**Hand-over note after the visit to the terrace growers' co-op**

The co-op sprays rice terraces and orchards that no tractor can reach. Its crews walk them with knapsack sprayers. They want a battery-powered spraying quadcopter that two people lift out of a van and refill at the field's edge. We expect to sell 400 a year.

What they need:
- 22 L of spray, and up to 25 kg when the mix is heavy. Their permit stops at 45 kg at take-off. Ready to fly with an empty tank it should weigh 19.3 kg, because it is lifted all day.
- 0.12 h (7 minutes) of fully loaded hover, drawing no more than 7 kW. For gusts, total thrust of at least 1.4 times the take-off weight.
- 3 to 7 L/min over a swath of at least 4 m.
- A van bay of 1.2 x 1.2 m, 700 mm high, with no tools needed to stow the machine. In the air, no more than 2.1 m square.
- At least 60 mm of ground clearance for stubble.
- A filling opening of at least 75 mm, since they pour from buckets.
- They own hard-cased packs of 44.4 V and 11 Ah, 91 x 206 x 63 mm, 2.65 kg each. These must fit, and be swapped by hand after each flight.
- At dusk the pilot must see what lies ahead, and where each arm is.
- It lives outdoors in rain, dust, sun and spray chemicals.

The maker is a metal and plastics workshop. It cannot laminate carbon fibre, and it cannot hold metal inserts in the moulds for large hollow parts.

The works cost should stay under 3,200 euros, with all tooling spread over the first 1,200 machines.

---

**What 45 kg asks of four rotors**

1. *Load cases.* I size the drives for 46 kg, 1 kg over the permit: 46 x 9.81 / 4 = 113 N a rotor in hover. The structure takes 225 N a rotor, a quarter above the full-throttle thrust worked out below.

2. *Rotor size.* Four 884 mm propellers on a 976 mm motor square leave 92 mm between tip circles and span 1,860 mm. Filling the limits (1,015 mm propellers, 1,085 mm square) would cut ideal hover power by 13%. But the free arm would grow from 435 to 512 mm and lose 39% of its stiffness, with no room left in the van or the air.

3. *Drive.* Ideal hover power is 113 N x 8.75 m/s = 989 W a rotor. At an assumed rotor efficiency of 0.68 that is 1,450 W, or 4.4 N m at 3,150 rpm. A direct-drive outrunner gives 4.5 N m lasting and 9 N m peak. A geared motor could be smaller, but adds four gearboxes to keep clean. At 4,000 rpm thrust and torque rise by (4,000/3,150)², to about 180 N and 7.1 N m.

4. *Packs.* At 85% drive efficiency, hover takes 4 x 1,450 / 0.85 = 6.8 kW, 162 A at 42 V; pumps and electronics bring it to about 165 A. One 11 Ah pack lasts 0.07 h and fails. Two in parallel last 0.13 h. A third adds 2.65 kg that we cannot spare.

**Arms tuned against the rotors' beat**

5. *Fixed arms, folding blades.* With the blades swung inward along the arms, the machine is about 1.09 m wide over its end lamps. Folding arms aren't needed, and each hinge would have to carry 225 N x 0.435 m = 98 N m.

6. *Arm tube.* The workshop can't laminate carbon, and bought carbon tube costs more, so I use stock 6061-T6 tube, 40 x 1.5 mm. The root sees 98,000 / 1,683 mm³ = 58 MPa. Stiffness at the motor is 85 N/mm; with about 2 kg there the arm bends near 33 Hz, and I estimate its twisting above 70 Hz. The rotors turn at 36 to 67 Hz between empty hover and full throttle. A 50 mm tube would bend near 47 Hz and a 30 mm one twist near 45 Hz, both inside that range. Two blades also pulse twice a turn, at 72 to 133 Hz, where the twisting may fall.

7. *Roots and frame.* Two bonded, milled blocks hold each tube between two 2 mm aluminium plates, 46 mm apart. Their screw rows are 82 mm apart, so the outer block takes 1.44 kN and the inner 1.21 kN. One 4 mm plate would weigh the same but have under 1/400 of the bending stiffness. Posts and pillars hold the plates apart.

**Blades that pull 4.2 kN**

8. *Blade and pivot.* A 0.125 kg blade with its centre of mass about 0.19 m out pulls 4.2 kN at 4,000 rpm. A plain plastic eye would carry that for its whole life, so glass-filled PPS is moulded over a 3 mm 7075 tang that bears on a 12 mm steel bush: 4,200 / (12 x 3) = 117 MPa. If the plastic's two 7 mm keys in the tang take it all, they shear at 4,200 / 154 mm² = 27 MPa; a spin test must show that they last before blades are released. The bolt clamps the bush solid, and a separate 100 N wave spring sets the folding friction. Each blade swings 96° either way to a stop on the hub. At 3,200 blades a year the cost aim favours two moulds over machining each blade.

**Liquid below, batteries within reach**

9. *Stack.* The tank hangs under the frame and the packs lie on its top, sliding out to the rear. Packs on the deck would reach 598 mm, through the rear of the canopy's sloping roof. The canopy would have to grow, and the crew would have to remove it at each swap.

10. *Hanging the tank.* Two U-shaped tubes, 12 x 3.5 mm, carry about 34 kg through rails under the tank's ledges; crossed stays stop it swinging. At full throttle each of the four legs takes 133 N, and the tube's drilled middle sees 7,600 N mm / 74.5 mm³ = 102 MPa. A 10 x 2.5 mm tube would reach 220 MPa there, too near 6061-T6's yield of about 276 MPa for a load that could fall on someone. In hover the middle sees 64 MPa, which the hole's edge about doubles, so each flight swings the edge by 64 MPa about a mean of 64: 64/97 + 64/310 = 0.87 of what the alloy stands over 500 million cycles. Slots in the tray, stays and pump feet take up the tank's uneven shrinkage.

11. *Tank.* Rotomoulded HDPE, 3.2 mm thick. Its mould can't hold inserts, so 20 are heat-set afterwards in blind moulded pockets and the wall stays whole. The filler's neck reaches out in front of the canopy, with an 86 mm mouth.

**Getting the spray out**

12. *Nozzles.* Pairs hang under the rotors, so that the downwash carries the spray. A boom would add mass and width. Eight 110-02 tips pass 3 L/min at 0.7 bar and 7 L/min at 3.6 bar. Two pumps of 4 L/min at 5 bar feed them.

13. *Lines.* Each pack has a 200 A fuse and its own plug: 83 A in hover, 175 A at full throttle. A heavy-copper board between the plates feeds each arm 41 A. Power leads, signal lead and a 6 mm hose run inside the arm; a foam bung closes its root. The motor controllers are potted and the bearings sealed. A nose camera, headlamps and a lamp on each arm serve the dusk work.

**Making 400 a year**

Each 12,000 euros of tooling adds 10 euros a machine, so moulds go only where shape demands them.
- Plates, tray, stays, saddles, brackets: laser-cut, bent where needed; at most a drilling jig.
- Arms, drop tubes: sawn and drilled. Skids, hangers: bent soft, then aged.
- Motor bases, rotor caps, shafts, pillars: turned. Hubs, mounts, root blocks: milled.
- Tube clamps: sawn from one extrusion, then machined.
- Canopy, fairings, lenses, caps, blades: injection-moulded, with draft.
- Gaskets and foam seals: die-cut; arm bungs: laser-cut.
- Bought: stators, magnet rings, bearings, controllers, pumps, nozzles, connectors, flight electronics.

**Assembly and service**

1. Press the upper bearing onto the motor shaft first; with both bearings in the base, the lower one hides its inner ring. Press this group into the base, add spacer, lower bearing, circlip and stator, then the bell, and last the end washer and its screw, which pass the thrust to the lower bearing.
2. Pot the controller in its mount; add motor and tube clamp.
3. Bond blocks and fairing to each tube, slide on the wired motor unit, then fit bung, lamp and nozzle stem.
4. Fit posts, board and camera to the lower plate, then arms, skids and the complete tank.
5. Close the frame with the deck; connect the hoses and test for leaks.
6. Fit canopy and packs, balance each bell with its hub, then fit matched blades.

In the field, swapping packs, folding blades and opening the filler, nozzle caps and canopy need no tools.

**Check against the brief**

- Take-off, 45 kg: 44.0 kg with 22 L of water, before cables and hoses; to be weighed. With 25 kg of mix it is 47.0 kg: missed by at least 2.0 kg. With the machine cut to 19.3 kg, as below, it would be 44.3 kg.
- Empty with packs, 19.3 kg: missed. The groups add up to an estimated 22.0 kg, in part the price of having no carbon. Before release at least 2.7 kg must come out, plus what cables and hoses weigh. Bought carbon tube and sheet would save only about 1 kg of the arm tubes' and plates' 2.4 kg; the rest must come from lighter parts elsewhere, which are still to be found. At 19.3 kg the slowest hover falls to 34 Hz, so the arm needs retuning too. The model doesn't have these changes yet: its arm tubes and plates are aluminium, its arms aren't retuned and it weighs the full 22.0 kg.
- 22 L: to be confirmed by filling the first tank.
- 0.12 h and 7 kW: to be tested, since the rotor's efficiency is assumed. By calculation 46 kg just reaches them, with 0.12 h on 90% of the charge and 6.9 kW with pumps and electronics. At 47.0 kg both are narrowly missed, at just under 0.12 h and 7.1 kW. At 44.3 kg both would pass by only about 6%, which the same test must confirm.
- Thrust, 1.4 times: 720 / 441 = 1.63 by calculation; to be tested.
- Flow: met by calculation, 8 L/min available; whether the tips still form a full fan at 3 L/min and 0.7 bar is to be tested. Swath: to be tested.
- Van bay: met, about 1.09 of 1.2 m wide and 623 of 700 mm high over the pivot bolts. In the air: met, 1.86 of 2.1 m.
- Ground clearance: met, 75 mm under the drain cock for the 60 asked.
- Filling opening: met, 86 mm for at least 75.
- Packs: met, two take 182 of the tray's 184 mm, and straps and plugs open by hand. Tool-free stowing: met, the blades swing by hand.
- Dusk work: camera and lamps fitted; visibility to be tested.
- Rain, dust, sun and chemicals: to be tested, above all on the motors, which draw outside air through their windings.
- Cost, 3,200 euros: not costed; parts, labour and tooling must be priced before release. Stock tube, flat sheet and moulded blades serve it; bought carbon will add to it.

Weak spots that stay open:
- Hover at 46 kg uses 4.4 of the motor's 4.5 N m; at 47.0 kg it uses all of it. A loaded hover must show that the windings stay cool enough; if not, the motor must grow.
- The arm's bending lies only about 3 Hz below the slowest hover. Bending and twisting must be measured on the first machine, and the tube's size changed if the rotors excite either.
- At full throttle the edge of the hole in the hanger's middle may reach about 200 MPa for seconds. The hanger needs a proof load before release, repeated as often as gusts would in its life. A hard landing may load it more than full throttle does; that load must be worked out and included.
- Balancing the bells and pairing the blades are steps that the workshop still has to set up.

design.py (build123d, millimetres) builds the pieces and their assembly, and ends with product, the parts list, where each made piece names the folder of its shop programs. Its other words: bodies: what moves as one, the first standing still; joins: how the copies of a body hold; joints: a tree, each at 0 in the pose drawn; holds_by: the pair that keeps a setting, or hand, or load; stops: copies that meet at the end of a range; cables: drawn only; order: each copy with the way it comes from, and how far; show: about six seconds of the product at work; comes_out: pulls right out; carries: the load of its use; yearly: how many are made in a year; spec: the ratings, loads, sizes and flows of such a product; drives: what moves each axis; tools: tool points with their payload; balances: it walks, flies, swims or balances; tolerances: datums, sizes and fits that matter, by piece. Part 1 of 4:

FILE: design.py
"""Agricultural spraying quadcopter: 22 L tank, 45 kg at take-off. The nose points to -y."""
import math
from collections import namedtuple
from functools import cache

from build123d import *


def sin(degrees): return math.sin(math.radians(degrees))
def cos(degrees): return math.cos(math.radians(degrees))
def tan(degrees): return math.tan(math.radians(degrees))


# A drilled hole; a tapped one has its thread's diameter and depth; sink: the diameter of its countersink.
Drill = namedtuple("Drill", "at way d depth tapped through sink", defaults=(False, True, 0))
X, Y, Z = Vector(1, 0, 0), Vector(0, 1, 0), Vector(0, 0, 1)
BOTH = (-1, 1)
PITCH = {3: 0.5, 4: 0.7, 5: 0.8, 6: 1.0}
CLEAR = {3: 3.4, 4: 4.5, 5: 5.5, 6: 6.6}
CLINCH_HOLE = 5.4  # for a self-clinching M4 nut
RUN_ON = 3  # pitches of core hole under a blind thread
LEAD_IN = 0.5

# ---- Layout
MOTOR_SQUARE = 976
REACH = MOTOR_SQUARE / math.sqrt(2)
ARM_Z = 510
HEADINGS = (225, 315, 45, 135)  # front left, front right, rear right, rear left
SPINS = (1, -1, 1, -1)  # 1: anticlockwise from above
HUB_ANGLES = (-53, 51, -47, 40)
BLADE_ANGLES = ((3, -3), (-4, 2), (2, 0), (-5, 2))  # each blade on its pivot
NOZZLE_ANGLES = (-20, 20, 190, 160)

ROOT, ROOT_R, TUBE_D = 46, 5, 40
ARM_START, ARM_END, ARM_WALL = 159, REACH + 17, 1.5  # the tube ends short of the leads' hole, so that the motor unit slides on wired
BLOCK_AT, BLOCK_W, BLOCK_L, BLOCK_SPIGOT, BLOCK_SCREW_Y, BLOCK_THREAD = (173, 255), 52, 14, 5, 21, 9.5  # their screws clear the skids
BOND = 0.1  # on a diameter, for the glue
BLEND_START, BLEND_END, BLEND_SHARES = 285, 425, ((0, 0), (0.2, 0.12), (0.4, 0.36), (0.6, 0.62), (0.8, 0.84), (1, 1))
FAIRING_D = 42.5  # it ends in a step on the tube
FAIRING_WALL, CORE_DRAFT = 1.35, 0.55
FAIRING_ROLL = 45  # the mould parts along the root's corners
FAIRING_UP, FAIRING_SIDE = Vector(0, sin(FAIRING_ROLL), cos(FAIRING_ROLL)), Vector(0, cos(FAIRING_ROLL), -sin(FAIRING_ROLL))
COLLAR_AT, COLLAR_L, COLLAR_T, COLLAR_RIB = 263, 14, 1.2, (3, 2.5)
WIRE_HOLE_X, WIRE_HOLE_D = 27.5, 20
WIRE_BUSH = (18, 6)  # bore and length; it keeps the leads off the metal
HOSE_D, POWER_D, SIGNAL_D = 6, 4.5, 3  # the power leads are 12 AWG
HOSE_Z, POWER_AT, SIGNAL_Z = -1, (8, 6), 11  # where they pass the foam that seals the tube's root
BUNG_T, BUNG_SQUEEZE = 4, 1
HOSE_HOLE_X, HOSE_HOLE_D, HOSE_SLOPE = -118, 16, 48
PIN_X, PIN_HOLE_D, LENS_SCREW_X = (-8, 9), 3.1, 39

PLATE_T = 2
FLOOR_Z, DECK_Z = ARM_Z - ROOT / 2, ARM_Z + ROOT / 2  # the plates' inner faces
UNDER_Z, TOP_Z = FLOOR_Z - PLATE_T, DECK_Z + PLATE_T
PLATE_INSET, PLATE_CORNER, DECK_INSET, DECK_CORNER = 7, 261, 12, 256
GROMMET_HOLE, GROMMET_LIP, HOSE_GROMMET_R, LEAD_GROMMET = 12, (2, 1.5), 118, (32, -124)  # each grommet grips its hose or lead
DECK_SLOT_R, DECK_SLOT = 106, (76, 44)  # fingers reach the arms' plugs through these
DECK_WINDOWS = ((0, -108, 96, 40), (0, 128, 84, 26), (0, -43, 50, 30), (0, 40, 44, 26))  # two for leads, two over the fuses
POST_X, POST_W, POST_T, POST_TOE, POST_FOOT, POST_THREAD = 13, 10, 12, 8, 7, 10  # each hanger loads both plates through a post
KEY_HOLE_D, PILLAR_AT, PILLAR_D, PILLAR_THREAD = 11, (58, 128), 10, 12  # the pillars keep the deck from buckling
SEAL_T, SEAL_W, SEAL_SQUEEZE = 3, 9, 1
WHIP_AT, WHIP_L, WHIP_THREAD, WHIP_NUT_T = (125, 182), 85, (6.35, 0.706), 2  # the radio's aerials hang under the tail, on 1/4-36 SMA bulkheads

# ---- Canopy
RIM_Z, CANOPY_WALL, CANOPY_DRAFT, CREASE_R = 483, 2.2, 3, 3
NOSE_HALF, WAIST, CORNER_NEAR, CORNER_FAR = 58, 180, 178, 219
PEAK = Vector(75, -82, 606)
FRONT_SLOPE, SIDE_SLOPE, BACK_SLOPE = 27, 20, 10.7
SCOOP_Y, SCOOP_HALF, SCOOP_FLARE, SCOOP_DEPTH, SCOOP_SLOPE = 74, 56, 14, 8, 28
WELL_Z, WELL_Y, WELL_HALF, WELL_FLARE, WELL_RAMP = 579, (-76, -4), 36.5, 2, 42
ANTENNA_Y, ANTENNA_D, ANTENNA_H = -39, 68, 18
ANTENNA_LEAD_HOLE, ANTENNA_SCREWS = 10, [(x * 20, ANTENNA_Y) for x in BOTH]
ANTENNA_GASKET_T, ANTENNA_Z = 1.5, WELL_Z + 1.2  # squeezed by a fifth
WELL_DRAIN, DRAIN_OUT, DRAIN_D = (31, -10), (46, 541), 4  # a hose drains the antenna's well through the rear wall
BUTTON_AT, BUTTON_D, GAUGE_AT, GAUGE_PITCH = (115, -80), 19, (137, -80), 11
GAUGE_TAB_T = 1.6
ARM_GAP, NOTCH_DRAFT = 1, 3
BRACKET_Y, BRACKET_SCREW_Z = 42, 548
BRACKET_W, BRACKET_FOOT, BRACKET_H, BRACKET_T, BRACKET_HOLES = 26, 28, 20, 3, ((-20, -7), (-20, 7))

# ---- Camera
CAMERA_W, CAMERA_H, CAMERA_DEPTH, CAMERA_R, CAMERA_WALL = 110, 51, 29, 12, 2
CAMERA_BACK, CAMERA_Z = -159, 507.5
HEADLAMP_X, HEADLAMP_DROP, HEADLAMP_D, EYE_D, EYE_RISE = 34, 2, 16, 14, 5
CAMERA_BOSSES = [(x * 17, y) for x in BOTH for y in (-8, 17)]
NOSE_W, NOSE_H, NOSE_FOOT, NOSE_T, NOSE_SCREWS, NOSE_WIRE_D = 100, 43, 22, 2, ((-36, 14), (36, 14)), 12

# ---- Arm end, measured from where the rotor's axis crosses the arm's
CLAMP_L, CLAMP_D, CLAMP_BORE, SLIT = 90, 46, TUBE_D + 0.1, 2
PAD_W, PAD_L, PAD_Z, PAD_T, PAD_CUT_D, WEB_W = 52, 64, 24, 3.5, 8, 24
LUG_W, FOOT_W, FOOT_Z, FOOT_T, FOOT_L, LUG_CUT_Z, LUG_CUT_R = 17, 34, -32, 4, 60, -22.5, 4.5
PINCH_X, PINCH_Z, KEYWAY_D = (-20, 0, 20), -24.8, 8
MOUNT_SCREWS = [(x * 26, y * 22) for x in BOTH for y in BOTH]
MOUNT_X, MOUNT_TOP, MOUNT_R = (-80, 42), 45, 4
MOUNT_FLOOR, CHANNEL_X, CHANNEL_W, BAY_X, BAY_W, POCKET_R = 2.5, (-77, 38), 33, (-69, -41), 46, 4.5
MOTOR_PCD, MOTOR_SEAT_Z, CBORE_D = 49, 33, 7.5
MOTOR_SCREWS = [(MOTOR_PCD / 2 * cos(a), MOTOR_PCD / 2 * sin(a)) for a in (60, 120, 240, 300)]
LID_T, LID_W, LID_X, LID_BOSS_X, LID_BOSS_W, LID_BOSS_H = 2, 50, -79, (-77, -55), 34, 5
LID_SCREWS = [(-74, y * 21) for y in BOTH]
LID_GROOVES, LID_GROOVE, LID_FIN_PITCH = 5, (3, 4), 6  # the fins between them cool the controller
ESC, ESC_X = (84, 31, 18), -34
ESC_Z, ESC_END = PAD_Z + MOUNT_FLOOR, ESC_X + ESC[0] / 2
PHASE_PLUG, PHASE_Z, PHASE_PITCH = (21, 8, 17.5), 39.5, 5.5  # width, height and length; it goes into the controller's end
LENS_FLANGE, LENS_L, LENS_BODY_R, LENS_WALL, LENS_SPIGOT, LENS_FIT = (45, 2.5), 21, 18.5, 2.2, 11, CLAMP_BORE - 0.4
LENS_TAB_X, LENS_TAB_W, LENS_TAB_H = (18.5, 32), 14, 14
LAMP_BOARD_D, LAMP_BOARD_T, LAMP_SCREW_Y, BOSS_D, PILOT_D = 34, 1.6, 12, 6, 2.3

# ---- Motor
MOTOR_D, BASE_D, BASE_T = 104, 88, 3
BAND_Z, RIM_TOP_Z, CAP_TOP_Z, CAP_FLAT_D = (50, 72), 79, 82, 48
STATOR_D, STATOR_BORE, STACK_Z, COIL_END, SLOTS, POLES, AIR_GAP, MAGNET_T = 96, 74, (51.5, 67.5), 2.5, 36, 40, 0.5, 2
CAN_BORE = STATOR_D + 2 * (AIR_GAP + MAGNET_T)
CAP_UNDER_Z, CAP_SPIGOT_L, CAP_BORE, CAN_PRESS = 75.5, 4, 97, 0.09
VENTS, VENT_Z, VENT_H, VENT_DEPTH, VENT_CUTTER = 12, 72.8, 2.5, 6, 25  # the cap flings air out of these, and so draws it up through the windings
SHAFT_D, BEARING_D, BEARING_W, INNER_RING_D = 15, 28, 7, 19.2  # sealed bearing 6902-2RS
BEARING_Z, SPACER_BORE, LIP_D, LIP_T, TOWER_D = (49.5, 64.5), 24, 25, 1.5, 34
CIRCLIP_GROOVE, CIRCLIP_T = (29.4, 1.3), 1.2  # DIN 472 for a 28 bore
POCKETS, POCKET_D, POCKET_DRILL, POCKET_PCD, POCKET_FLOOR, RING_FLOOR = 6, 18, 17, 52, 2.5, 9  # a ring pocket, with round ones in its floor
PHASE_WINDOW_X, PHASE_WINDOW_W, PHASE_WINDOW_H, PHASE_WINDOW_R = (23, 41.5), 19, 7, 4.5  # for three 12 AWG leads
WAVE_T, COLLAR_D, PILOT, PRESS, SHAFT_THREAD = 1, 18.6, (12, 6), 0.03, 13
END_SCREW_L, END_HEAD = 12, (10, 1.5)  # the end screw turns with the rotor: its ultra-low head stays inside the motor's foot, clear of the controller
JOURNAL_TOP = BEARING_Z[1] + BEARING_W

# ---- Propeller
PROP_D, PIVOT_X = 884, 29
HUB_W, HUB_ARM_T, HUB_BLOCK, HUB_BLOCK_R, HUB_FILLET = 28, 12, (24, 42), 3, 3.5
HUB_SCREWS = [(x * 7, y * 14) for x in BOTH for y in BOTH]  # 31 mm circle
HUB_SEAT, CENTRE_SEAT, CENTRE_CBORE = 14, 12, 10.5
TRIM_Y, TRIM_THREAD = 17, 12  # tapped holes for the set screws that balance the bell with its hub
BLADE_T, BLADE_ROOT_W, BLADE_NECK, WASHER_T, WASHER_D, BUSH_D = 6, 30, 20, 1, 28, 12
# The bolt clamps plate, bush and hub solid, and the bush carries the blade's 4.2 kN; a wave spring alone sets the friction, 0.4 N m
BUSH_FOOT, BUSH_HEAD, BLADE_FLOAT = 3.5, 3, 0.3
PIVOT_SPRING, SPRING_SEAT = (19, 12.4), (20, 0.6)  # outside and bore; diameter and depth
TANG_T, TANG_EYE, TANG_L, TANG_W, TANG_KEYS, TANG_KEY_D, TANG_GRIP_D = 3, 26, 44, 17, (21, 35), 7, 15  # moulded into the root
HUB_H = HUB_ARM_T + BLADE_T + 2 * WASHER_T
PLATE_Z = CAP_TOP_Z + HUB_H + BLADE_FLOAT  # the plate lies on the bushes, clear of the hub's block
BLADE_Z = PLATE_Z - WASHER_T - BLADE_T / 2
TOP_DISC_D, TOP_T, TOP_WAIST, TOP_RIB, TOP_SLOT, TOP_SLOT_X, TOP_EYE = 31, 2.5, 19, (74, 16, 3), (11, 7), 15, 8
# From the pivot; leading and trailing edge across; their heights; thickness; its share above the chord; the edges' land.
BLADE_ROWS = [(BLADE_NECK, BLADE_ROOT_W / 2, -BLADE_ROOT_W / 2, 0, 0, BLADE_T, 0.5, BLADE_T), (31, 15.4, -17.5, 0.4, -0.6, 6.4, 0.52, 4.6), (45, 16.2, -23, 1.4, -2.8, 6.4, 0.6, 3.4),
              (62, 18, -30.5, 2.8, -9, 6.4, 0.7, 1.8), (81, 21, -38, 3.9, -15.6, 6.2, 0.75, 1), (103, 24, -42, 4.5, -19, 5.8, 0.75, 1),
              (131, 26, -43, 5, -18, 5.6, 0.75, 1), (171, 24, -39, 5, -13, 5.2, 0.75, 1), (221, 22, -33, 5, -7.5, 4.6, 0.75, 1),
              (271, 19, -29, 5, -4, 4, 0.72, 1), (321, 17, -25, 5, -1.5, 3.4, 0.7, 1), (365, 14, -21, 5, 0.5, 2.9, 0.66, 1),
              (395, 11, -17, 5, 1.8, 2.5, 0.62, 1), (PROP_D / 2 - PIVOT_X, 6, -11, 4.6, 2.8, 2, 0.6, 1)]

# ---- Nozzle stem
STEM_PLATE, STEM_PLATE_T, STEM_SLOT = (64, 38), 4, 1.2  # its slots let the clamp's foot close
STEM_PLATE_SCREWS = [(x * 25, y * 13) for x in BOTH for y in BOTH]
SOCKET_SCREWS = [(x * 11, y * 11) for x in BOTH for y in BOTH]
SOCKET_FLANGE, SOCKET_L, SOCKET_D, SOCKET_RIB = (38, 4.5), 56, (24, 22.8), (2, 12)
DROP_D, DROP_WALL, DROP_L, DROP_HOLE_AT, DROP_HOLE_D = 18, 1.5, 100, 65, 12
NOZZLE_SCREW_Z, NOZZLE_SCREW_L = 10, 6
NOZZLE_SPIGOT, NOZZLE_GROOVE, NOZZLE_COLLET, HOSE_STOP = 16, (12, 4), (10, 3), 3  # its length; the diameter and width of its groove and of its collet
STEM_Z = FOOT_Z - STEM_PLATE_T
FORK_DROP, FORK_ANGLE, FORK_L = 56, 42, 37
COUPLER_AT, COUPLER_SLOPE = (-38, -79), 35

# ---- Skids
SKID_D, SKID_WALL, SKID_BEND = 22, 2, 45
CROSS_Y, CROSS_Z, SHOULDER_X, KNEE, TOE = 160, 467, 158, (273, 304, 257), (284, 311)
ARCH_FOOT_Y, ARCH_Y, ARCH_RISE = 165, 65, 52
JOINER_L, JOINER_BORE, JOINER_COLLAR = 70, 13, 2
SKID_CLAMP_X, SKID_CLAMP_T, SKID_CLAMP_W, SKID_SCREW_X, SKID_CLAMP_GAP, SKID_CAP_WALL, SKID_EAR_T = 99, 8, 43, 17, 1, 3.5, 7
SKID_HALF = [(JOINER_COLLAR / 2, -CROSS_Y, CROSS_Z), (SHOULDER_X, -CROSS_Y, CROSS_Z), (KNEE[0], -KNEE[1], KNEE[2]), (TOE[0], -TOE[1], SKID_D / 2),
             (TOE[0], -ARCH_FOOT_Y, SKID_D / 2), (TOE[0], -ARCH_Y, SKID_D / 2 + ARCH_RISE)]
SKID_PATH = SKID_HALF + [(x, -y, z) for x, y, z in reversed(SKID_HALF)]

# ---- Tank
TANK_WALL, TANK_R, LIP_R = 3.2, 10, 1.6
TANK_X, TANK_Y, TANK_CORNER = 195, 206, (135, 137)
TANK_TOP, TOP_X, TOP_Y, TOP_CORNER = 391, 142, 187, 122
BELT_Z, LEDGE_Z, LEDGE_X, BILGE, KEEL, PUMP_SLOPE = 295, 273, 157, (135, 225), (50, 122, 165), 52
BED_Y, BED_Z, GROOVE_Y, GROOVE_W, GROOVE_DEPTH, GROOVE_SLOPE, GROOVE_R = 158, 385, (-122, -45, 45, 122), 28, 12, 70, 6
CAP_TOP, NECK_TILT, CAP_D, CAP_H, CAP_WALL, GRIPS = Vector(0, -279, 429), 18, 112, 22, 2.5, 24
NECK_D, NECK_THREAD, NECK_L, MOUTH_D, GASKET_T = 116, 106, 22, 86, 2
CAP_BEAD = (7, 2, 0.6)  # from the rim, its width and its height
CHIN, CHIN_SLOPE, NAPE_SLOPE, THROAT_Y, THROAT_R = Vector(0, -305, 345), 39, 55, -165, 6
VENT_Y, VENT_D = -32, 12
SUMP_THREAD, SUMP_L, SUMP_MOUTH, OUTLET_D = 50, 24, 36, 13.2  # G1/4 outlet
NECK_PLAY = 0.4  # off both necks, for the scatter of rotomoulding
SUMP_CAP_D, SUMP_GRIPS = 56, 12
# Both necks carry the same coarse trapezoidal thread, which ends on the mould's parting
LEAD, RIDGE_H, RIDGE_TIP, RIDGE_Z, RIDGE_TURNS, FLANK, GROOVE_TIP, THREAD_PLAY, RELIEF_Z = 5, 1.6, 1.8, -14.6, 1.5, 15, 2, 0.3, (-8, -1.3)
# The inserts are heat-set in blind, moulded pockets, so that the wall stays whole; the roto mould can't hold them itself
INSERT_D, INSERT_L, PIN_L, PIN_NOSE, PIN_FLARE = 5, 10, 13, 2, 1  # the pins form the pockets
PUMP_SLOT, TRAY_SLOT, STAY_SLOT = 1.5, 3, 4  # the travel of the slots that take up the tank's uneven shrinkage
FACE_INSERT, RIM_INSERT, SLOPE_INSERTS = (85, 369), (50, -171), ((-84, 22), (-60, 22))
HANGER_D, HANGER_WALL, HANGER_BEND, HANGER_X, HANGER_Y, HANGER_THREAD = 12, 3.5, 24, 176, 88, 14  # the tube's bore is the core of its M6 threads
NOTCH_X, NOTCH_W = HANGER_X - HANGER_D / 2 - 0.3, 36  # the notches lean on the hangers' legs, which spring to fit
RAIL, RAIL_T = (20, 124), 4  # spreads the hanger's load on the tank's ledge
HANGER_Z = LEDGE_Z - RAIL_T - HANGER_D / 2
HANGER_PATH = [(HANGER_X, -HANGER_Y, UNDER_Z), (HANGER_X, -HANGER_Y, HANGER_Z), (HANGER_X, HANGER_Y, HANGER_Z), (HANGER_X, HANGER_Y, UNDER_Z)]
PUMP_UP_SLOPE, PUMP_FOOT_T, PUMP_PORT, PUMP_AXIS_Z = 38, 4, (36, 8, 38), 28
PUMP_SCREWS = [(x * 28, y * 22) for x in BOTH for y in BOTH]
PUMP_HEAD_Z, COVER_T, COVER_THREAD, COVER_SCREWS = 52, 3, 6, [(x * 14, y * 16) for x in BOTH for y in BOTH]
MANIFOLD_R, MANIFOLD_HALF, MANIFOLD_ANGLE, OUTLET_X, OUTLET_L, TIE_X = 9, 34, 30, (-22.5, -7.5, 7.5, 22.5), 17, 15

# ---- Battery and electronics
PACK, PACK_Y, PACK_HANDLE = (91, 206, 63), 10, (50, 22, 8)
PACK_ENDS, PACK_LEAD_D, PACK_LEAD_AT, PACK_LEAD_PITCH = (PACK_Y - PACK[1] / 2, PACK_Y + PACK[1] / 2), 6.5, (79, 30), 14  # the leads are 8 AWG
PAD, PAD_FOAM_T, PAD_SQUEEZE = (80, 10), 3, 1  # each presses its pack back against the catch
TRAY_T, TRAY_HALF, TRAY_WINDOW, TRAY_WINDOW_Y, TRAY_SLIT = 1.5, 113, (58, 78), (-40, 56), 2
TRAY_SCREW = (105, sum(GROOVE_Y[2:]) / 2)
TRAY_SCREWS = [(x * TRAY_SCREW[0], y * TRAY_SCREW[1]) for x in BOTH for y in BOTH]
TRAY_EAR_Y, LIP_H, SIDE_LIP_L, PACK_PLAY = (72, 94), 14, 56, 1
CATCH_W, CATCH_L, CATCH_ANGLE, RAMP_L, RAMP_ANGLE, RAMP_LAND = 40, 11, 18, 7, 18, 7  # the packs ride up the ramp and over the catches, and drop in behind them
STRAP_W, STRAP_T, STRAP_Y = 25, 1.5, GROOVE_Y[1:3]
PACK_Z = BED_Z + TRAY_T
STAY_T, STAY_W, STAY_TAB, STAY_SET, STAY_TOP = 3, 12, 16, 12, (163, 72)  # the crossed stays keep the tank from swinging on its hangers; set: from a screw to the bend
BOARD_AF, BOARD_T, STANDOFF = 124, 2, (4.2, 8)
BOARD_SCREWS = [(x * 21, y * 50) for x in BOTH for y in BOTH]
BOARD_Z = UNDER_Z + STANDOFF[1]
XT90, XT30, PH2 = (21, 10.5, 27), (10, 5, 15), (6, 4.5, 6)  # width, height and length of the sockets
XT90_PINS, XT30_PINS, TERMINAL_PINS = (10.9, 3.8), (5, 1.9), (4.435, 1.85)  # the makers' pitch and hole
XT90_R, XT30_R, TERMINALS = BOARD_AF / 2 - XT90[2] + 2, BOARD_AF / 2 - XT30[2] + 1, ((43, -11), (43, 11), (-43, 11), (-43, -11))
SMALL_OUTLETS = ((270, 8), (90, 8), (270, -8))  # heading and offset: front pump, rear pump, power module
MAIN_X, MAIN, MAIN_SCREW_Y = 152, (14, 30), 22
TAPE_T, PLUG_GRIP = 3, 0.04
BOXES = {"controller": ((0, 0), (72, 54, 16)), "power": ((-95, 0), (36, 54, 15)), "radio": ((106, 0), (56, 70, 22)), "hub": ((0, 78), (64, 44, 15))}


# ======================================================================== Helpers

def aim(at, way):
    """A place whose z axis points along way."""
    return Plane(Vector(at), z_dir=Vector(way)).location


def on_floor(spots, z=0):
    return [Pos(x, y, z) for x, y in spots]


def from_below(spots, z):
    return [Pos(x, y, z) * Rot(180, 0, 0) for x, y in spots]


def radial(spots):
    """Places on the floor whose x axes point away from the origin."""
    return [Pos(x, y) * Rot(0, 0, math.degrees(math.atan2(y, x))) for x, y in spots]


def within(frames, spots):
    return [frame * spot for frame in frames for spot in spots]


def copies(places, piece):
    return [place * piece for place in places]


def point(frame, *xyz):
    return (frame * Pos(*xyz)).position


def heading(frame, way):
    return point(frame, *way) - frame.position


def turned(profile, mode=Mode.ADD):
    """Revolves (radius, z) corners about z, into the part being built."""
    with BuildSketch(Plane.XZ) as section:
        Polygon(*profile, align=None)
    revolve(section.sketch, Axis.Z, mode=mode)


def post(at, way, d, length, mode=Mode.ADD):
    add(Solid.make_cylinder(d / 2, length, Plane(Vector(at), z_dir=Vector(way))), mode=mode)


def cone(at, way, d, length, draft, mode=Mode.ADD):
    """A round that narrows along way by its draft."""
    add(Solid.make_cone(d / 2, d / 2 - length * tan(draft), length, Plane(Vector(at), z_dir=Vector(way))), mode=mode)


def drilled(holes):
    """Cuts holes from the part being built; a blind one ends in the drill's point."""
    tools = []
    for hole in holes:
        at, way = Vector(hole.at), Vector(hole.way)
        tools.append(Solid.make_cylinder(hole.d / 2, hole.depth + 1, Plane(at - way, z_dir=way)))
        if hole.sink:
            tools.append(Solid.make_cone(hole.sink / 2, hole.d / 2, (hole.sink - hole.d) / 2, Plane(at, z_dir=way)))
        if not hole.through:
            r, depth = (hole.d - PITCH[hole.d]) / 2, hole.depth + RUN_ON * PITCH[hole.d]
            tools += [Solid.make_cylinder(r, depth, Plane(at, z_dir=way)), Solid.make_cone(r, 0, r / tan(70), Plane(at + way * depth, z_dir=way))]
    add(tools, mode=Mode.SUBTRACT)


def cut_to(facets, inset=0):
    """Trims the part being built to planes (point, outward normal), moved in by inset."""
    for at, normal in facets:
        normal = Vector(normal).normalized()
        split(bisect_by=Plane(Vector(at) - normal * inset, z_dir=normal), keep=Keep.BOTTOM)


def faceted(facets, inset=0, radius=0):
    """The convex solid inside the planes, with rounded edges."""
    with BuildPart() as solid:
        Box(900, 900, 1400)
        cut_to(facets, inset + radius)
        if radius:
            offset(amount=radius, kind=Kind.ARC)
    return solid.part


def mirrored(facets, signs):
    """The facets, and their images for the given signs of x and y."""
    seen = {}
    for at, normal in facets:
        for sx, sy in signs:
            p, n = (Vector(sx * v.X, sy * v.Y, v.Z) for v in (Vector(at), Vector(normal).normalized()))
            seen[tuple(round(v, 3) + 0 for v in (*n, n.dot(p)))] = (p, n)
    return list(seen.values())


def through(a, b, c):
    """The facet through three corners that run anticlockwise from outside."""
    return Vector(a), (Vector(b) - Vector(a)).cross(Vector(c) - Vector(a))


def bent_tube(corners, d, wall, radius):
    with BuildPart() as tube:
        with BuildLine() as path:
            FilletPolyline(*corners, radius=radius)
        with BuildSketch(Plane(corners[0], z_dir=Vector(corners[1]) - Vector(corners[0]))):
            Circle(d / 2)
            Circle(d / 2 - wall, mode=Mode.SUBTRACT)
        sweep(path=path.wire())
    return tube.part


def make_ring(d, bore, t):
    with BuildPart() as ring:
        with BuildSketch():
            Circle(d / 2)
            Circle(bore / 2, mode=Mode.SUBTRACT)
        extrude(amount=t)
    return ring.part


LOW = (Align.CENTER, Align.CENTER, Align.MIN)
SIDES, QUARTERS = ((1, 1), (-1, 1)), ((1, 1), (-1, 1), (1, -1), (-1, -1))

# ======================================================================== Places

ARMS = [Pos(0, 0, ARM_Z) * Rot(0, 0, a) for a in HEADINGS]
STATIONS = [arm * Pos(REACH, 0, 0) for arm in ARMS]
ROTORS = [Pos(s.position) * Rot(0, 0, a) for s, a in zip(STATIONS, HUB_ANGLES)]
PIVOTS = [[rotor * Rot(0, 0, 180 * i) * Pos(PIVOT_X, 0, BLADE_Z) * Rot(0, 0, a) for i, a in enumerate(angles)] for rotor, angles in zip(ROTORS, BLADE_ANGLES)]
ALL_PIVOTS = [pivot for pair in PIVOTS for pivot in pair]
LENSES = within(STATIONS, [Pos(CLAMP_L / 2, 0, 0) * Rot(0, 90, 0)])
LAMP_SOCKETS = within(LENSES, [Pos(-PH2[1] / 2, 0, -LAMP_BOARD_T - PH2[2]) * Rot(0, 90, 0)])
PHASE_SOCKET = Pos(ESC_END, 0, PHASE_Z - PHASE_PLUG[1] / 2)
NOZZLES = [Pos(point(s, 0, 0, STEM_Z - DROP_L)) * Rot(0, 0, a) for s, a in zip(STATIONS, NOZZLE_ANGLES)]
FORKS = [Pos(0, 0, -FORK_DROP) * Rot(0, 180 + side * FORK_ANGLE, 0) for side in BOTH]
ENDS = [Rot(0, 0, 0), Rot(0, 0, 180)]  # front and rear, or right and left
ROOT_SCREWS = [(x - BLOCK_L / 2, y * BLOCK_SCREW_Y) for x in BLOCK_AT for y in BOTH]
SKID_CLAMPS = [Pos(x * SKID_CLAMP_X - SKID_CLAMP_T / 2, y * CROSS_Y, CROSS_Z) * Plane.YZ.location for x in BOTH for y in BOTH]
SKID_SCREWS = [(x * SKID_CLAMP_X, y * CROSS_Y + s * SKID_SCREW_X) for x in BOTH for y in BOTH for s in BOTH]
HANGER_TOPS = [(x * HANGER_X, y * HANGER_Y) for x in BOTH for y in BOTH]
POSTS = [Pos(x, y, FLOOR_Z) * Rot(0, 0, 180 * (x < 0)) * Plane.XZ.offset(-POST_T / 2).location for x, y in HANGER_TOPS]
PILLARS = [(x * PILLAR_AT[0], y * PILLAR_AT[1]) for x in BOTH for y in BOTH]
POST_SCREWS = [(x * (HANGER_X - POST_X), y * HANGER_Y) for x in BOTH for y in BOTH] + PILLARS
NOSE_NUTS = [(x, CAMERA_BACK + y) for x, y in NOSE_SCREWS]
HANGER_SCREWS = [(x * HANGER_X, 0) for x in (1, -1)]
GROMMETS = [(HOSE_GROMMET_R * cos(a), HOSE_GROMMET_R * sin(a)) for a in HEADINGS] + [(s * LEAD_GROMMET[0], s * LEAD_GROMMET[1]) for s in (1, -1)]
WHIPS = [(x * WHIP_AT[0], WHIP_AT[1]) for x in BOTH]
STAY_SCREWS = [(x * STAY_TOP[0], y * STAY_TOP[1]) for x in (1, -1) for y in BOTH]
MAINS = within(ENDS, [Pos(MAIN_X, 0, UNDER_Z)])
MAIN_SCREWS = [(x * MAIN_X, y * MAIN_SCREW_Y) for x in (1, -1) for y in BOTH]
CAMERA = Pos(0, CAMERA_BACK, CAMERA_Z) * Rot(90, 0, 0)
FILLER = Pos(CAP_TOP) * Rot(NECK_TILT, 0, 0) * Pos(0, 0, -CAP_WALL - GASKET_T)  # on the neck's lip
SUMP = Pos(0, 0, KEEL[2] - SUMP_L) * Rot(180, 0, 0)
PUMPS = within(ENDS, [Pos(0, -KEEL[1] - PUMP_UP_SLOPE * cos(PUMP_SLOPE), KEEL[2] + PUMP_UP_SLOPE * sin(PUMP_SLOPE)) * Rot(180 - PUMP_SLOPE, 0, 0)])
MANIFOLD = Pos(0, -CROSS_Y, CROSS_Z) * Rot(MANIFOLD_ANGLE, 0, 0) * Pos(0, -SKID_D / 2 - MANIFOLD_R, 0)
SOCKETS = [Pos(0, 0, BOARD_Z + BOARD_T) * Rot(0, 0, a) * Pos(BOARD_AF / 2, 0, 0) for a in HEADINGS]
SMALL_SOCKETS = [Pos(0, 0, BOARD_Z + BOARD_T) * Rot(0, 0, a) * Pos(BOARD_AF / 2, aside, 0) for a, aside in SMALL_OUTLETS]
WALL_ANGLE = math.degrees(math.atan2(CORNER_FAR - WAIST, CORNER_NEAR))
# Each bracket's origin lies on the deck, under the canopy's inner wall; x points outward.
BRACKETS = [end * Pos(WAIST + BRACKET_Y * tan(WALL_ANGLE), y * BRACKET_Y, TOP_Z) * Rot(0, 0, -y * WALL_ANGLE) * Pos(-CANOPY_WALL - (TOP_Z - RIM_Z) * tan(CANOPY_DRAFT), 0, 0)
            for end in ENDS for y in BOTH]
BRACKET_FACE = Rot(0, -CANOPY_DRAFT, 0) * Pos(0, 0, BRACKET_SCREW_Z - TOP_Z) * Rot(0, 90, 0)
THUMB_SCREWS = within(BRACKETS, [BRACKET_FACE * Pos(0, 0, CANOPY_WALL)])


def on_shoulder(side, x, y):
    return Pos(side * x, y, PEAK.Z - (x - PEAK.X) * tan(SIDE_SLOPE)) * Rot(0, side * SIDE_SLOPE, 0)


BUTTONS = [on_shoulder(side, *BUTTON_AT) for side in BOTH]
GAUGES = [on_shoulder(side, *GAUGE_AT) * Rot(0, 0, 90 - 90 * side) for side in BOTH]
GAUGE_LAMPS = [(0, (i - 1.5) * GAUGE_PITCH) for i in range(4)]
FACE_LEAN = math.degrees(math.atan2(TANK_Y - TOP_Y, TANK_TOP - BELT_Z))
TANK_INSERTS = (on_floor(TRAY_SCREWS, BED_Z) + from_below(HANGER_SCREWS, LEDGE_Z) + within(PUMPS, on_floor(PUMP_SCREWS)) + within(PUMPS[:1], on_floor(SLOPE_INSERTS))
                + [Pos(x * RIM_INSERT[0], RIM_INSERT[1], TANK_TOP) for x in BOTH]
                + [Pos(x * FACE_INSERT[0], -TANK_Y + (FACE_INSERT[1] - BELT_Z) * tan(FACE_LEAN), FACE_INSERT[1]) * Rot(90 - FACE_LEAN, 0, 0) for x in BOTH])


# ======================================================================== Canopy and centre frame

def plan(inset):
    """The fuselage from above: a waisted square with cut corners."""
    half = [(NOSE_HALF, -WAIST), (CORNER_NEAR, -CORNER_FAR), (CORNER_FAR, -CORNER_NEAR), (WAIST, 0), (CORNER_FAR, CORNER_NEAR), (CORNER_NEAR, CORNER_FAR), (NOSE_HALF, WAIST)]
    corners = [Vector(x, y) for x, y in half] + [Vector(-x, y) for x, y in reversed(half)]
    inward = [Z.cross(b - a).normalized() for a, b in zip(corners, corners[1:] + corners[:1])]
    with BuildSketch() as outline:
        Polygon(*[p + (m + n) * (inset / (1 + m.dot(n))) for p, m, n in zip(corners, inward[-1:] + inward, inward)], align=None)
    return outline.sketch


def roof_z(y):
    return PEAK.Z - (y - PEAK.Y) * tan(BACK_SLOPE)


ROOF = mirrored([(PEAK, (0, -sin(FRONT_SLOPE), cos(FRONT_SLOPE))), (PEAK, (sin(SIDE_SLOPE), 0, cos(SIDE_SLOPE))), (PEAK, (0, sin(BACK_SLOPE), cos(BACK_SLOPE)))], SIDES)
SCOOP_CORNER = Vector(SCOOP_HALF, SCOOP_Y, roof_z(SCOOP_Y))
SCOOP = mirrored([(SCOOP_CORNER - Z * SCOOP_DEPTH, (0, -sin(BACK_SLOPE), -cos(BACK_SLOPE))), (SCOOP_CORNER, (0, -sin(BACK_SLOPE + SCOOP_SLOPE), -cos(BACK_SLOPE + SCOOP_SLOPE))),
                  (SCOOP_CORNER, heading(Rot(-BACK_SLOPE, 0, -SCOOP_FLARE), (sin(SCOOP_SLOPE), 0, -cos(SCOOP_SLOPE))))], SIDES)
WELL = mirrored([((0, 0, WELL_Z), -Z), ((0, WELL_Y[0], WELL_Z), (0, -1, -tan(CANOPY_DRAFT))), ((0, WELL_Y[1], WELL_Z), (0, sin(WELL_RAMP), -cos(WELL_RAMP))),
                 ((WELL_HALF, ANTENNA_Y, WELL_Z), (1, -tan(WELL_FLARE), -tan(2 * CANOPY_DRAFT)))], SIDES)
DRAIN_Y = WAIST - (DRAIN_OUT[1] - RIM_Z) * tan(CANOPY_DRAFT)
CANOPY_HOLES = ([Drill(b.position, heading(b, -Z), BUTTON_D + 0.2, CANOPY_WALL + 1) for b in BUTTONS]
                + [Drill(g.position, heading(g, -Z), 3.1, CANOPY_WALL + 1) for g in within(GAUGES, on_floor(GAUGE_LAMPS))]
                + [Drill(s.position, heading(s, -Z), CLEAR[4], CANOPY_WALL + 1) for s in THUMB_SCREWS]
                + [Drill((0, ANTENNA_Y, PEAK.Z), -Z, ANTENNA_LEAD_HOLE, PEAK.Z - WELL_Z + CANOPY_WALL + 1)]
                + [Drill((*WELL_DRAIN, WELL_Z), -Z, DRAIN_D, CANOPY_WALL + 1), Drill((DRAIN_OUT[0], DRAIN_Y, DRAIN_OUT[1]), -Y, DRAIN_D, CANOPY_WALL + 1)])


@cache
def canopy_skin(inset=0):
    """The canopy as a solid: its outside, or with the wall as inset its room."""
    rise = PEAK.Z + 5 - RIM_Z
    with BuildPart() as skin:
        loft([Pos(0, 0, RIM_Z) * plan(inset).face(), Pos(0, 0, RIM_Z + rise) * plan(inset + rise * tan(CANOPY_DRAFT)).face()], ruled=True)
        cut_to(ROOF, inset)
        add(faceted(SCOOP, -inset), mode=Mode.SUBTRACT)
        if not inset:
            fillet([e for e in skin.edges() if e.center().Z > RIM_Z + 1], CREASE_R)
        add(faceted(WELL, -inset), mode=Mode.SUBTRACT)
    return skin.part


def notch(plane, width, top, radius, depth):
    """An opening from the rim up to top, which widens downward."""
    spread = (top - RIM_Z + 1) * tan(NOTCH_DRAFT)
    with BuildSketch(plane) as window:
        Polygon((width / 2 + spread, RIM_Z - 1), (width / 2, top), (-width / 2, top), (-width / 2 - spread, RIM_Z - 1), align=None)
        fillet(window.vertices().group_by(Axis.Y)[-1], radius)
    extrude(window.sketch, amount=depth, mode=Mode.SUBTRACT)


@cache
def canopy_moulding():
    with BuildPart() as canopy:
        add(canopy_skin())
        add(canopy_skin(CANOPY_WALL), mode=Mode.SUBTRACT)
        for a in HEADINGS:
            notch(Plane((COLLAR_AT * cos(a), COLLAR_AT * sin(a), 0), x_dir=(-sin(a), cos(a), 0), z_dir=(cos(a), sin(a), 0)), ROOT + 2 * ARM_GAP, DECK_Z + ARM_GAP, ROOT_R + ARM_GAP, 30)
        notch(Plane.XZ.offset(-CAMERA_BACK), CAMERA_W + 1, CAMERA_Z + CAMERA_H / 2 + 0.5, CAMERA_R, CAMERA_DEPTH)
        for x, y in ANTENNA_SCREWS:
            post((x, y, WELL_Z + 1), -Z, CLEAR[3], CANOPY_WALL + 2, Mode.SUBTRACT)
    return canopy.part


def make_canopy():
    with BuildPart() as canopy:
        add(canopy_moulding())
        drilled(CANOPY_HOLES)
    return canopy.part


def make_antenna_gasket():
    with BuildPart() as gasket:
        with BuildSketch():
            Circle(ANTENNA_D / 2 - 5)
            Circle(ANTENNA_LEAD_HOLE / 2, mode=Mode.SUBTRACT)
            with Locations(*[(x, y - ANTENNA_Y) for x, y in ANTENNA_SCREWS]):
                Circle(CLEAR[3] / 2, mode=Mode.SUBTRACT)
        extrude(amount=ANTENNA_GASKET_T)
    return gasket.part


def frame_outline(inset, corner):
    with BuildSketch() as outline:
        add(plan(inset))
        Rectangle(2 * corner, 2 * corner, rotation=45, mode=Mode.INTERSECT)
        with Locations((0, CAMERA_BACK)):
            Rectangle(CAMERA_W + 14, 80, align=(Align.CENTER, Align.MAX), mode=Mode.SUBTRACT)
        fillet(outline.vertices(), 2)
        with PolarLocations(0, 4, start_angle=45):
            with Locations(*ROOT_SCREWS):
                Circle(CLEAR[5] / 2, mode=Mode.SUBTRACT)
        with Locations(*POST_SCREWS):
            Circle(CLEAR[5] / 2, mode=Mode.SUBTRACT)
    return outline.sketch


PLATE_HOLES = [Drill((x, y, 0), Z, d, PLATE_T) for spots, d in ((SKID_SCREWS, CLINCH_HOLE), (BOARD_SCREWS, STANDOFF[0])) for x, y in spots]


def make_lower_plate():
    with BuildPart() as plate:
        with BuildSketch():
            add(frame_outline(PLATE_INSET, PLATE_CORNER))
            for spots, d in ((HANGER_TOPS, CLEAR[6]), (GROMMETS, GROMMET_HOLE), (MAIN_SCREWS, CLEAR[3]), (NOSE_NUTS + STAY_SCREWS, CLEAR[4]), (WHIPS, CLEAR[6])):
                with Locations(*spots):
                    Circle(d / 2, mode=Mode.SUBTRACT)
            with GridLocations(2 * MAIN_X, 1, 2, 1):
                RectangleRounded(MAIN[0] + 0.6, MAIN[1] + 0.6, 2, mode=Mode.SUBTRACT)
        extrude(amount=PLATE_T)
        drilled(PLATE_HOLES)
    return plate.part


def make_upper_deck():
    with BuildPart() as deck:
        with BuildSketch():
            add(frame_outline(DECK_INSET, DECK_CORNER))
            with PolarLocations(DECK_SLOT_R, 4, start_angle=45):
                RectangleRounded(*DECK_SLOT, 14, mode=Mode.SUBTRACT)
            for x, y, w, h in DECK_WINDOWS:
                with Locations((x, y)):
                    RectangleRounded(w, h, 10, mode=Mode.SUBTRACT)
            with Locations(*[(p.position.X, p.position.Y) for p in within(BRACKETS, on_floor(BRACKET_HOLES))]):
                Circle(CLEAR[3] / 2, mode=Mode.SUBTRACT)
            with Locations(*HANGER_TOPS):
                Circle(KEY_HOLE_D / 2, mode=Mode.SUBTRACT)
        extrude(amount=PLATE_T)
    return deck.part


POST_HOLES = [Drill((0, 0, POST_T / 2), Y, CLEAR[6], POST_FOOT)] + [Drill((-POST_X, y, POST_T / 2), way, 5, POST_THREAD, True, False) for y, way in ((0, Y), (ROOT, -Y))]


def post_outline():
    back, front = -POST_X - POST_W / 2, -POST_X + POST_W / 2
    with BuildSketch() as outline:
        Polygon((back, 0), (POST_TOE, 0), (POST_TOE, POST_FOOT), (front, POST_FOOT), (front, ROOT), (back, ROOT), align=None)
        corners = outline.vertices().sort_by_distance((front, POST_FOOT, 0))
        fillet(corners[0], 2.5)
        fillet([v for v in outline.vertices() if v.Y in (0, ROOT) or v.X == POST_TOE], 0.5)
    return outline.sketch


def make_hanger_post():
    with BuildPart() as hanger_post:
        extrude(post_outline(), amount=POST_T)
        drilled(POST_HOLES)
    return hanger_post.part


def make_pillar():
    r, core, end = PILLAR_D / 2, (5 - PITCH[5]) / 2, ROOT / 2
    half = [(core, end - PILLAR_THREAD), (2.5, end - PILLAR_THREAD), (2.5, end), (r - LEAD_IN, end), (r, end - LEAD_IN)]
    with BuildPart() as pillar:
        turned(half + [(r, -z) for r, z in reversed(half)])
    return pillar.part


def seal_strip(toward):
    """A stretch of the foam rim between the lower plate and the canopy's skirt; it ends on the arms' collars or the camera."""
    squeezed = CANOPY_WALL - SEAL_SQUEEZE
    with BuildPart() as seal:
        with BuildSketch(mode=Mode.PRIVATE) as foam:
            add(plan(squeezed))
            add(plan(squeezed + SEAL_W), mode=Mode.SUBTRACT)
            for a in HEADINGS[:2]:
                Rectangle(2 * REACH, ROOT + 2 * COLLAR_RIB[1], rotation=a, mode=Mode.SUBTRACT)
            Rectangle(CAMERA_W + 1, REACH, align=(Align.CENTER, Align.MAX), mode=Mode.SUBTRACT)
        stretch = foam.faces().sort_by_distance(toward * WAIST)[0]
        extrude(stretch, amount=SEAL_T, dir=Z)
    return seal.part


def make_side_seal(): return seal_strip(X)
def make_rear_seal(): return seal_strip(Y)
def make_front_seal(): return seal_strip(X / 2 - Y)


def angle_bracket(foot, height, width, t, lean):
    """A foot on z = 0 toward -x and an upright whose outer face rises from the origin, leaning in. The bend's inner radius is t."""
    with BuildPart() as bracket:
        with BuildSketch(Plane.XZ) as section:
            top = Vector(-height * sin(lean), height * cos(lean))
            knee = Vector(-t * tan(45 + lean / 2), t)
            Polygon((0, 0), tuple(top)[:2], tuple(top - Vector(cos(lean), sin(lean)) * t)[:2], tuple(knee)[:2], (-foot, t), (-foot, 0), align=None)
            fillet(section.vertices().sort_by_distance(knee)[0], t)
            fillet(section.vertices().sort_by_distance((0, 0, 0))[0], 2 * t)
        extrude(amount=width / 2, both=True)
    return bracket.part


BRACKET_DRILLING = [Drill((x, y, 0), Z, 3, BRACKET_T, True) for x, y in BRACKET_HOLES] + [Drill(BRACKET_FACE.position, heading(BRACKET_FACE, -Z), CLINCH_HOLE, BRACKET_T + 1)]


def make_canopy_bracket():
    with BuildPart() as bracket:
        add(angle_bracket(BRACKET_FOOT, BRACKET_H, BRACKET_W, BRACKET_T, CANOPY_DRAFT))
        drilled(BRACKET_DRILLING)
    return bracket.part


NOSE = Pos(0, CAMERA_BACK, FLOOR_Z) * Rot(0, 0, -90)
NOSE_FOOT_HOLES = [Drill((-y, x, 0), Z, CLINCH_HOLE, NOSE_T) for x, y in NOSE_SCREWS]
NOSE_WIRES = [(0, EYE_RISE)] + [(x * HEADLAMP_X, -HEADLAMP_DROP) for x in BOTH]
NOSE_HOLES = [Drill((0, x, CAMERA_Z - FLOOR_Z + y), -X, d, NOSE_T + 1) for spots, d in ((CAMERA_BOSSES, CLEAR[3]), (NOSE_WIRES, NOSE_WIRE_D)) for x, y in spots]


def make_nose_bracket():
    with BuildPart() as bracket:
        add(angle_bracket(NOSE_FOOT, NOSE_H, NOSE_W, NOSE_T, 0))
        drilled(NOSE_FOOT_HOLES + NOSE_HOLES)
    return bracket.part


def camera_case(inset=0):
    with BuildPart() as case:
        with BuildSketch():
            RectangleRounded(CAMERA_W - 2 * inset, CAMERA_H - 2 * inset, CAMERA_R - inset)
        extrude(amount=CAMERA_DEPTH - inset, taper=1.5)
        fillet(case.edges().group_by(Axis.Z)[-1], 3 - inset)
    return case.part


CAMERA_WINDOWS = [(x * HEADLAMP_X, -HEADLAMP_DROP, HEADLAMP_D + 0.2) for x in BOTH] + [(0, EYE_RISE, EYE_D + 0.2)]


def make_camera_housing():
    with BuildPart() as housing:
        add(camera_case())
        add(camera_case(CAMERA_WALL), mode=Mode.SUBTRACT)
        for x, y in CAMERA_BOSSES:
            cone((x, y, 0), Z, BOSS_D - 0.4, CAMERA_DEPTH - 1, -0.6)
            cone((x, y, 0), Z, PILOT_D + 0.1, 18, 0.5, Mode.SUBTRACT)
        for x, y, d in CAMERA_WINDOWS:
            post((x, y, CAMERA_DEPTH + 1), -Z, d, CAMERA_WALL + 2, Mode.SUBTRACT)
    return housing.part


# ======================================================================== Arms

ARM_HOLES = ([Drill((REACH + HOSE_HOLE_X, 0, -TUBE_D / 2), Z, HOSE_HOLE_D, 7)]
             + [Drill((REACH + x, y * TUBE_D / 2, 0), Y * -y, PIN_HOLE_D, 4) for x in PIN_X for y in BOTH])


def make_arm():
    with BuildPart() as arm:
        with BuildSketch(Plane.YZ.offset(ARM_START)):
            Circle(TUBE_D / 2)
            Circle(TUBE_D / 2 - ARM_WALL, mode=Mode.SUBTRACT)
        extrude(amount=ARM_END - ARM_START)
        drilled(ARM_HOLES)
    return arm.part


def fairing_section(x, side, radius):
    """A rounded square on its corner; at a radius of half the side it is a circle, in the same eight edges."""
    plane = Plane(X * x, x_dir=FAIRING_SIDE, z_dir=X)
    if radius < side / 2 - 0.01:
        with BuildSketch() as section:
            RectangleRounded(side, side, radius)
        return plane * section.face()
    marks = [quarter + a for quarter in (0, 90, 180, 270) for a in (-1, 1)] + [359]
    spot = lambda a: X * x + FAIRING_SIDE * (radius * cos(a)) + FAIRING_UP * (radius * sin(a))
    return Face(Wire([Edge.make_three_point_arc(spot(a), spot((a + b) / 2), spot(b)) for a, b in zip(marks, marks[1:])]))

def fairing_blend(side, radius, d, straight_flats=False):
    """The root's square flowing into a circle."""
    faces = [fairing_section(BLEND_START + (BLEND_END - BLEND_START) * t, side + (d - side) * (t if straight_flats else s), radius + (d / 2 - radius) * s) for t, s in BLEND_SHARES]
    return Solid.make_loft([f.outer_wire() for f in faces])


@cache
def fairing_skin():
    with BuildPart() as skin:
        extrude(fairing_section(BLOCK_AT[1], ROOT, ROOT_R), amount=BLEND_START - BLOCK_AT[1], dir=X)
        add(fairing_blend(ROOT, ROOT_R, FAIRING_D))
    return skin.part


@cache
def fairing_core():
    """The hollow, which is drafted all along and closes on the tube at its end."""
    mouth, radius = ROOT - 2 * FAIRING_WALL, ROOT_R - FAIRING_WALL
    side = mouth - 2 * (BLEND_START - BLOCK_AT[1]) * tan(CORE_DRAFT)
    with BuildPart() as core:
        loft([fairing_section(BLOCK_AT[1], mouth, radius), fairing_section(BLEND_START, side, radius)], ruled=True)
        add(fairing_blend(side, radius, TUBE_D + BOND, straight_flats=True))
    return core.part


def make_arm_fairing():
    with BuildPart() as fairing:
        add(fairing_skin())
        add(fairing_core(), mode=Mode.SUBTRACT)
    return fairing.part


BLOCK_FIT = ROOT - 2 * FAIRING_WALL - 3 * BOND
BLOCK_TAPS = [Drill((x * BLOCK_SCREW_Y, y * ROOT / 2, -BLOCK_L / 2), Y * -y, 5, BLOCK_THREAD, True, False) for x in BOTH for y in BOTH]


def make_root_block():
    """Two are bonded on each tube, in a jig that clocks them; the outer one's spigot takes the fairing."""
    with BuildPart() as block:
        with BuildSketch():
            RectangleRounded(BLOCK_W, ROOT, 1)
        extrude(amount=-BLOCK_L)
        with BuildSketch():
            RectangleRounded(BLOCK_FIT, BLOCK_FIT, ROOT_R)
        extrude(amount=BLOCK_SPIGOT)
        post(-Z * BLOCK_L, Z, TUBE_D + BOND, BLOCK_L + BLOCK_SPIGOT, Mode.SUBTRACT)
        chamfer(block.edges().group_by(Axis.Z)[-1], 0.3)
        drilled(BLOCK_TAPS)
    return block.part


def make_arm_bung():
    """Closed-cell foam that shuts the tube off from the electronics; x lies across the arm and y upward."""
    with BuildPart() as bung:
        with BuildSketch():
            Circle((TUBE_D + BUNG_SQUEEZE) / 2 - ARM_WALL)
            for at, d in [((0, HOSE_Z), HOSE_D), ((0, SIGNAL_Z), SIGNAL_D)] + [((x * POWER_AT[0], POWER_AT[1]), POWER_D) for x in BOTH]:
                with Locations(at):
                    Circle(d / 2, mode=Mode.SUBTRACT)
        extrude(amount=BUNG_T)
    return bung.part


def collar_solid():
    with BuildPart() as collar:
        for t, length in ((COLLAR_T, COLLAR_L), COLLAR_RIB[::-1]):
            with BuildSketch():
                RectangleRounded(ROOT + 2 * t, ROOT + 2 * t, ROOT_R + t)
            extrude(amount=length)
    return collar.part


def make_arm_collar():
    with BuildPart() as collar:
        add(collar_solid())
        with BuildSketch():
            RectangleRounded(ROOT, ROOT, ROOT_R)
        extrude(amount=COLLAR_L, mode=Mode.SUBTRACT)
    return collar.part


# ======================================================================== Arm ends

def clamp_section(bore):
    """The extrusion: a ring with a pad above and a footed lug below."""
    with BuildSketch() as section:
        Circle(CLAMP_D / 2)
        for width, low, high in ((PAD_W, PAD_Z - PAD_T, PAD_Z), (WEB_W, 0, PAD_Z), (LUG_W, FOOT_Z, 0), (FOOT_W, FOOT_Z, FOOT_Z + FOOT_T)):
            with Locations((0, (low + high) / 2)):
                Rectangle(width, high - low)
        Circle(bore / 2, mode=Mode.SUBTRACT)
    return section.sketch


LUG_T = (LUG_W - SLIT) / 2
CLAMP_HOLES = ([Drill((x, y, PAD_Z), -Z, CLEAR[4], PAD_T + 0.5) for x, y in MOUNT_SCREWS] + [Drill((WIRE_HOLE_X, 0, PAD_Z), -Z, WIRE_HOLE_D + 0.5, 8)]
               + [Drill((x, y, FOOT_Z), Z, 3, FOOT_T, True) for x, y in STEM_PLATE_SCREWS])
PINCH_HOLES = {y: [Drill((x, y * LUG_W / 2, PINCH_Z), Y * -y, 3 if y > 0 else CLEAR[3], LUG_T + SLIT / 2 * (y < 0), y > 0) for x in PINCH_X] for y in BOTH}
PIN_TAPS = {y: [Drill((x, y * CLAMP_D / 2, 0), Y * -y, 3, 4, True) for x in (*PIN_X, LENS_SCREW_X)] for y in BOTH}


def make_tube_clamp():
    with BuildPart() as clamp:
        with BuildSketch(Plane.YZ):
            add(clamp_section(CLAMP_BORE))
        extrude(amount=CLAMP_L / 2, both=True)
        Box(CLAMP_L, SLIT, -FOOT_Z, align=(Align.CENTER, Align.CENTER, Align.MAX), mode=Mode.SUBTRACT)
        with BuildSketch(Plane.XZ):
            with Locations(*[(x * (FOOT_L + CLAMP_L) / 2, LUG_CUT_Z) for x in BOTH]):
                RectangleRounded(CLAMP_L, CLAMP_D, LUG_CUT_R, align=(Align.CENTER, Align.MAX))
        extrude(amount=FOOT_W, both=True, mode=Mode.SUBTRACT)
        for y in BOTH:  # the pad's wings are cut back
            with BuildSketch(Plane.XZ.offset(y * WEB_W / 2)):
                with Locations(*[(x * (PAD_L + CLAMP_L) / 2, PAD_Z) for x in BOTH]):
                    SlotOverall(CLAMP_L, PAD_CUT_D)
            extrude(amount=y * PAD_W, mode=Mode.SUBTRACT)
        for x, y in MOUNT_SCREWS:  # ways for the mount's screws and their key
            post((x, y, -CLAMP_D / 3), Z, KEYWAY_D, 2 * CLAMP_D / 3, Mode.SUBTRACT)
        drilled(CLAMP_HOLES + [hole for y in BOTH for hole in PINCH_HOLES[y] + PIN_TAPS[y]])
    return clamp.part


def span(ends, width, radius, mode=Mode.ADD):
    """A rounded rectangle between two values of x, in the sketch being drawn."""
    with Locations((sum(ends) / 2, 0)):
        RectangleRounded(ends[1] - ends[0], width, radius, mode=mode)


MOUNT_TAPS = [Drill((x, y, PAD_Z), Z, 4, 10, True, False) for x, y in MOUNT_SCREWS]
LID_TAPS = [Drill((x, y, MOUNT_TOP), -Z, 3, 7, True, False) for x, y in LID_SCREWS]


def make_motor_mount():
    with BuildPart() as mount:
        with BuildSketch(Plane.XY.offset(PAD_Z)):
            span(MOUNT_X, PAD_W, MOUNT_R)
        extrude(amount=MOUNT_TOP - PAD_Z)
        with BuildSketch(Plane.XY.offset(PAD_Z + MOUNT_FLOOR)):
            span(CHANNEL_X, CHANNEL_W, POCKET_R)
            span(BAY_X, BAY_W, POCKET_R)
        extrude(amount=MOUNT_TOP, mode=Mode.SUBTRACT)
        drilled(MOUNT_TAPS + LID_TAPS + [Drill((WIRE_HOLE_X, 0, PAD_Z), Z, WIRE_HOLE_D, MOUNT_FLOOR)]
                + [Drill((x, y, PAD_Z), Z, d, z - PAD_Z) for x, y in MOTOR_SCREWS for d, z in ((CLEAR[4], MOUNT_TOP), (CBORE_D, MOTOR_SEAT_Z))])
    return mount.part


LID_GROOVE_Y = [(i - (LID_GROOVES - 1) / 2) * LID_FIN_PITCH for i in range(LID_GROOVES)]


def make_mount_lid():
    with BuildPart() as lid:
        with BuildSketch() as flange:
            span((LID_X, 0), LID_W, 3)
            Circle(BASE_D / 2 + 0.3, mode=Mode.SUBTRACT)
            fillet(flange.vertices().group_by(Axis.X)[-1], 1)
        extrude(amount=LID_T)
        with BuildSketch(Plane.XY.offset(LID_T)):
            span(LID_BOSS_X, LID_BOSS_W, 3)
        extrude(amount=LID_BOSS_H)
        with BuildSketch(Plane.XY.offset(LID_T + LID_BOSS_H)):
            with Locations(*[(sum(LID_BOSS_X) / 2, y) for y in LID_GROOVE_Y]):
                Rectangle(LID_BOSS_W, LID_GROOVE[0])
        extrude(amount=-LID_GROOVE[1], mode=Mode.SUBTRACT)
        drilled([Drill((x, y, 0), Z, CLEAR[3], LID_T) for x, y in LID_SCREWS])
    return lid.part


def lens_dome(inset=0):
    with BuildPart() as dome:
        with BuildSketch():
            RegularPolygon(LENS_BODY_R - inset / cos(22.5), 8, rotation=22.5)
        extrude(amount=LENS_L - inset, taper=5)
        fillet(dome.edges().group_by(Axis.Z)[-1], 3 - inset)
    return dome.part


LENS_HOLES = [Drill((0, y * TUBE_D / 2, LENS_SCREW_X - CLAMP_L / 2), Y * -y, 3.1, 4) for y in BOTH]


@cache
def lens_solid():
    with BuildPart() as lens:
        add(lens_dome())
        cone((0, 0, 0), Z, *LENS_FLANGE, 2)
        cone((0, 0, 0), -Z, LENS_FIT, LENS_SPIGOT, 0.6)
        with BuildSketch():
            span(LENS_TAB_X, LENS_TAB_W, 3)
        extrude(amount=LENS_TAB_H, taper=2)
    return lens.part


@cache
def lens_moulding():
    with BuildPart() as lens:
        add(lens_solid())
        with BuildSketch():
            span((LENS_TAB_X[0] + LENS_WALL, LENS_TAB_X[1] - LENS_WALL), LENS_TAB_W - 2 * LENS_WALL, 1.2)
        extrude(amount=LENS_TAB_H - LENS_WALL, taper=2, mode=Mode.SUBTRACT)
        add(lens_dome(LENS_WALL), mode=Mode.SUBTRACT)
        cone((0, 0, 0), -Z, LENS_FIT - 2 * LENS_WALL, LENS_SPIGOT, -0.6, Mode.SUBTRACT)
        for y in BOTH:  # bosses for the board
            cone((0, y * LAMP_SCREW_Y, 0), Z, BOSS_D - 0.4, LENS_L - 2, -0.6)
            cone((0, y * LAMP_SCREW_Y, 0), Z, PILOT_D + 0.1, 16, 0.5, Mode.SUBTRACT)
    return lens.part


def make_lamp_lens():
    with BuildPart() as lens:
        add(lens_moulding())
        drilled(LENS_HOLES)
    return lens.part


def make_lamp_board():
    with BuildPart() as board:
        with BuildSketch():
            Circle(LAMP_BOARD_D / 2)
            with Locations(*[(0, y * LAMP_SCREW_Y) for y in BOTH]):
                Circle(1.6, mode=Mode.SUBTRACT)
        extrude(amount=LAMP_BOARD_T)
    return board.part


STEM_TAPS = [Drill((x, y, 0), Z, 3, STEM_PLATE_T, True) for x, y in SOCKET_SCREWS]


def make_stem_plate():
    with BuildPart() as plate:
        with BuildSketch():
            RectangleRounded(*STEM_PLATE, 3)
            with Locations(*[(x, y - math.copysign(STEM_SLOT / 3, y)) for x, y in STEM_PLATE_SCREWS]):
                SlotCenterToCenter(STEM_SLOT, CLEAR[3], rotation=90, mode=Mode.SUBTRACT)
        extrude(amount=STEM_PLATE_T)
        drilled(STEM_TAPS)
    return plate.part


SOCKET_BORE, SOCKET_DRAFT = DROP_D + 0.1, 0.5
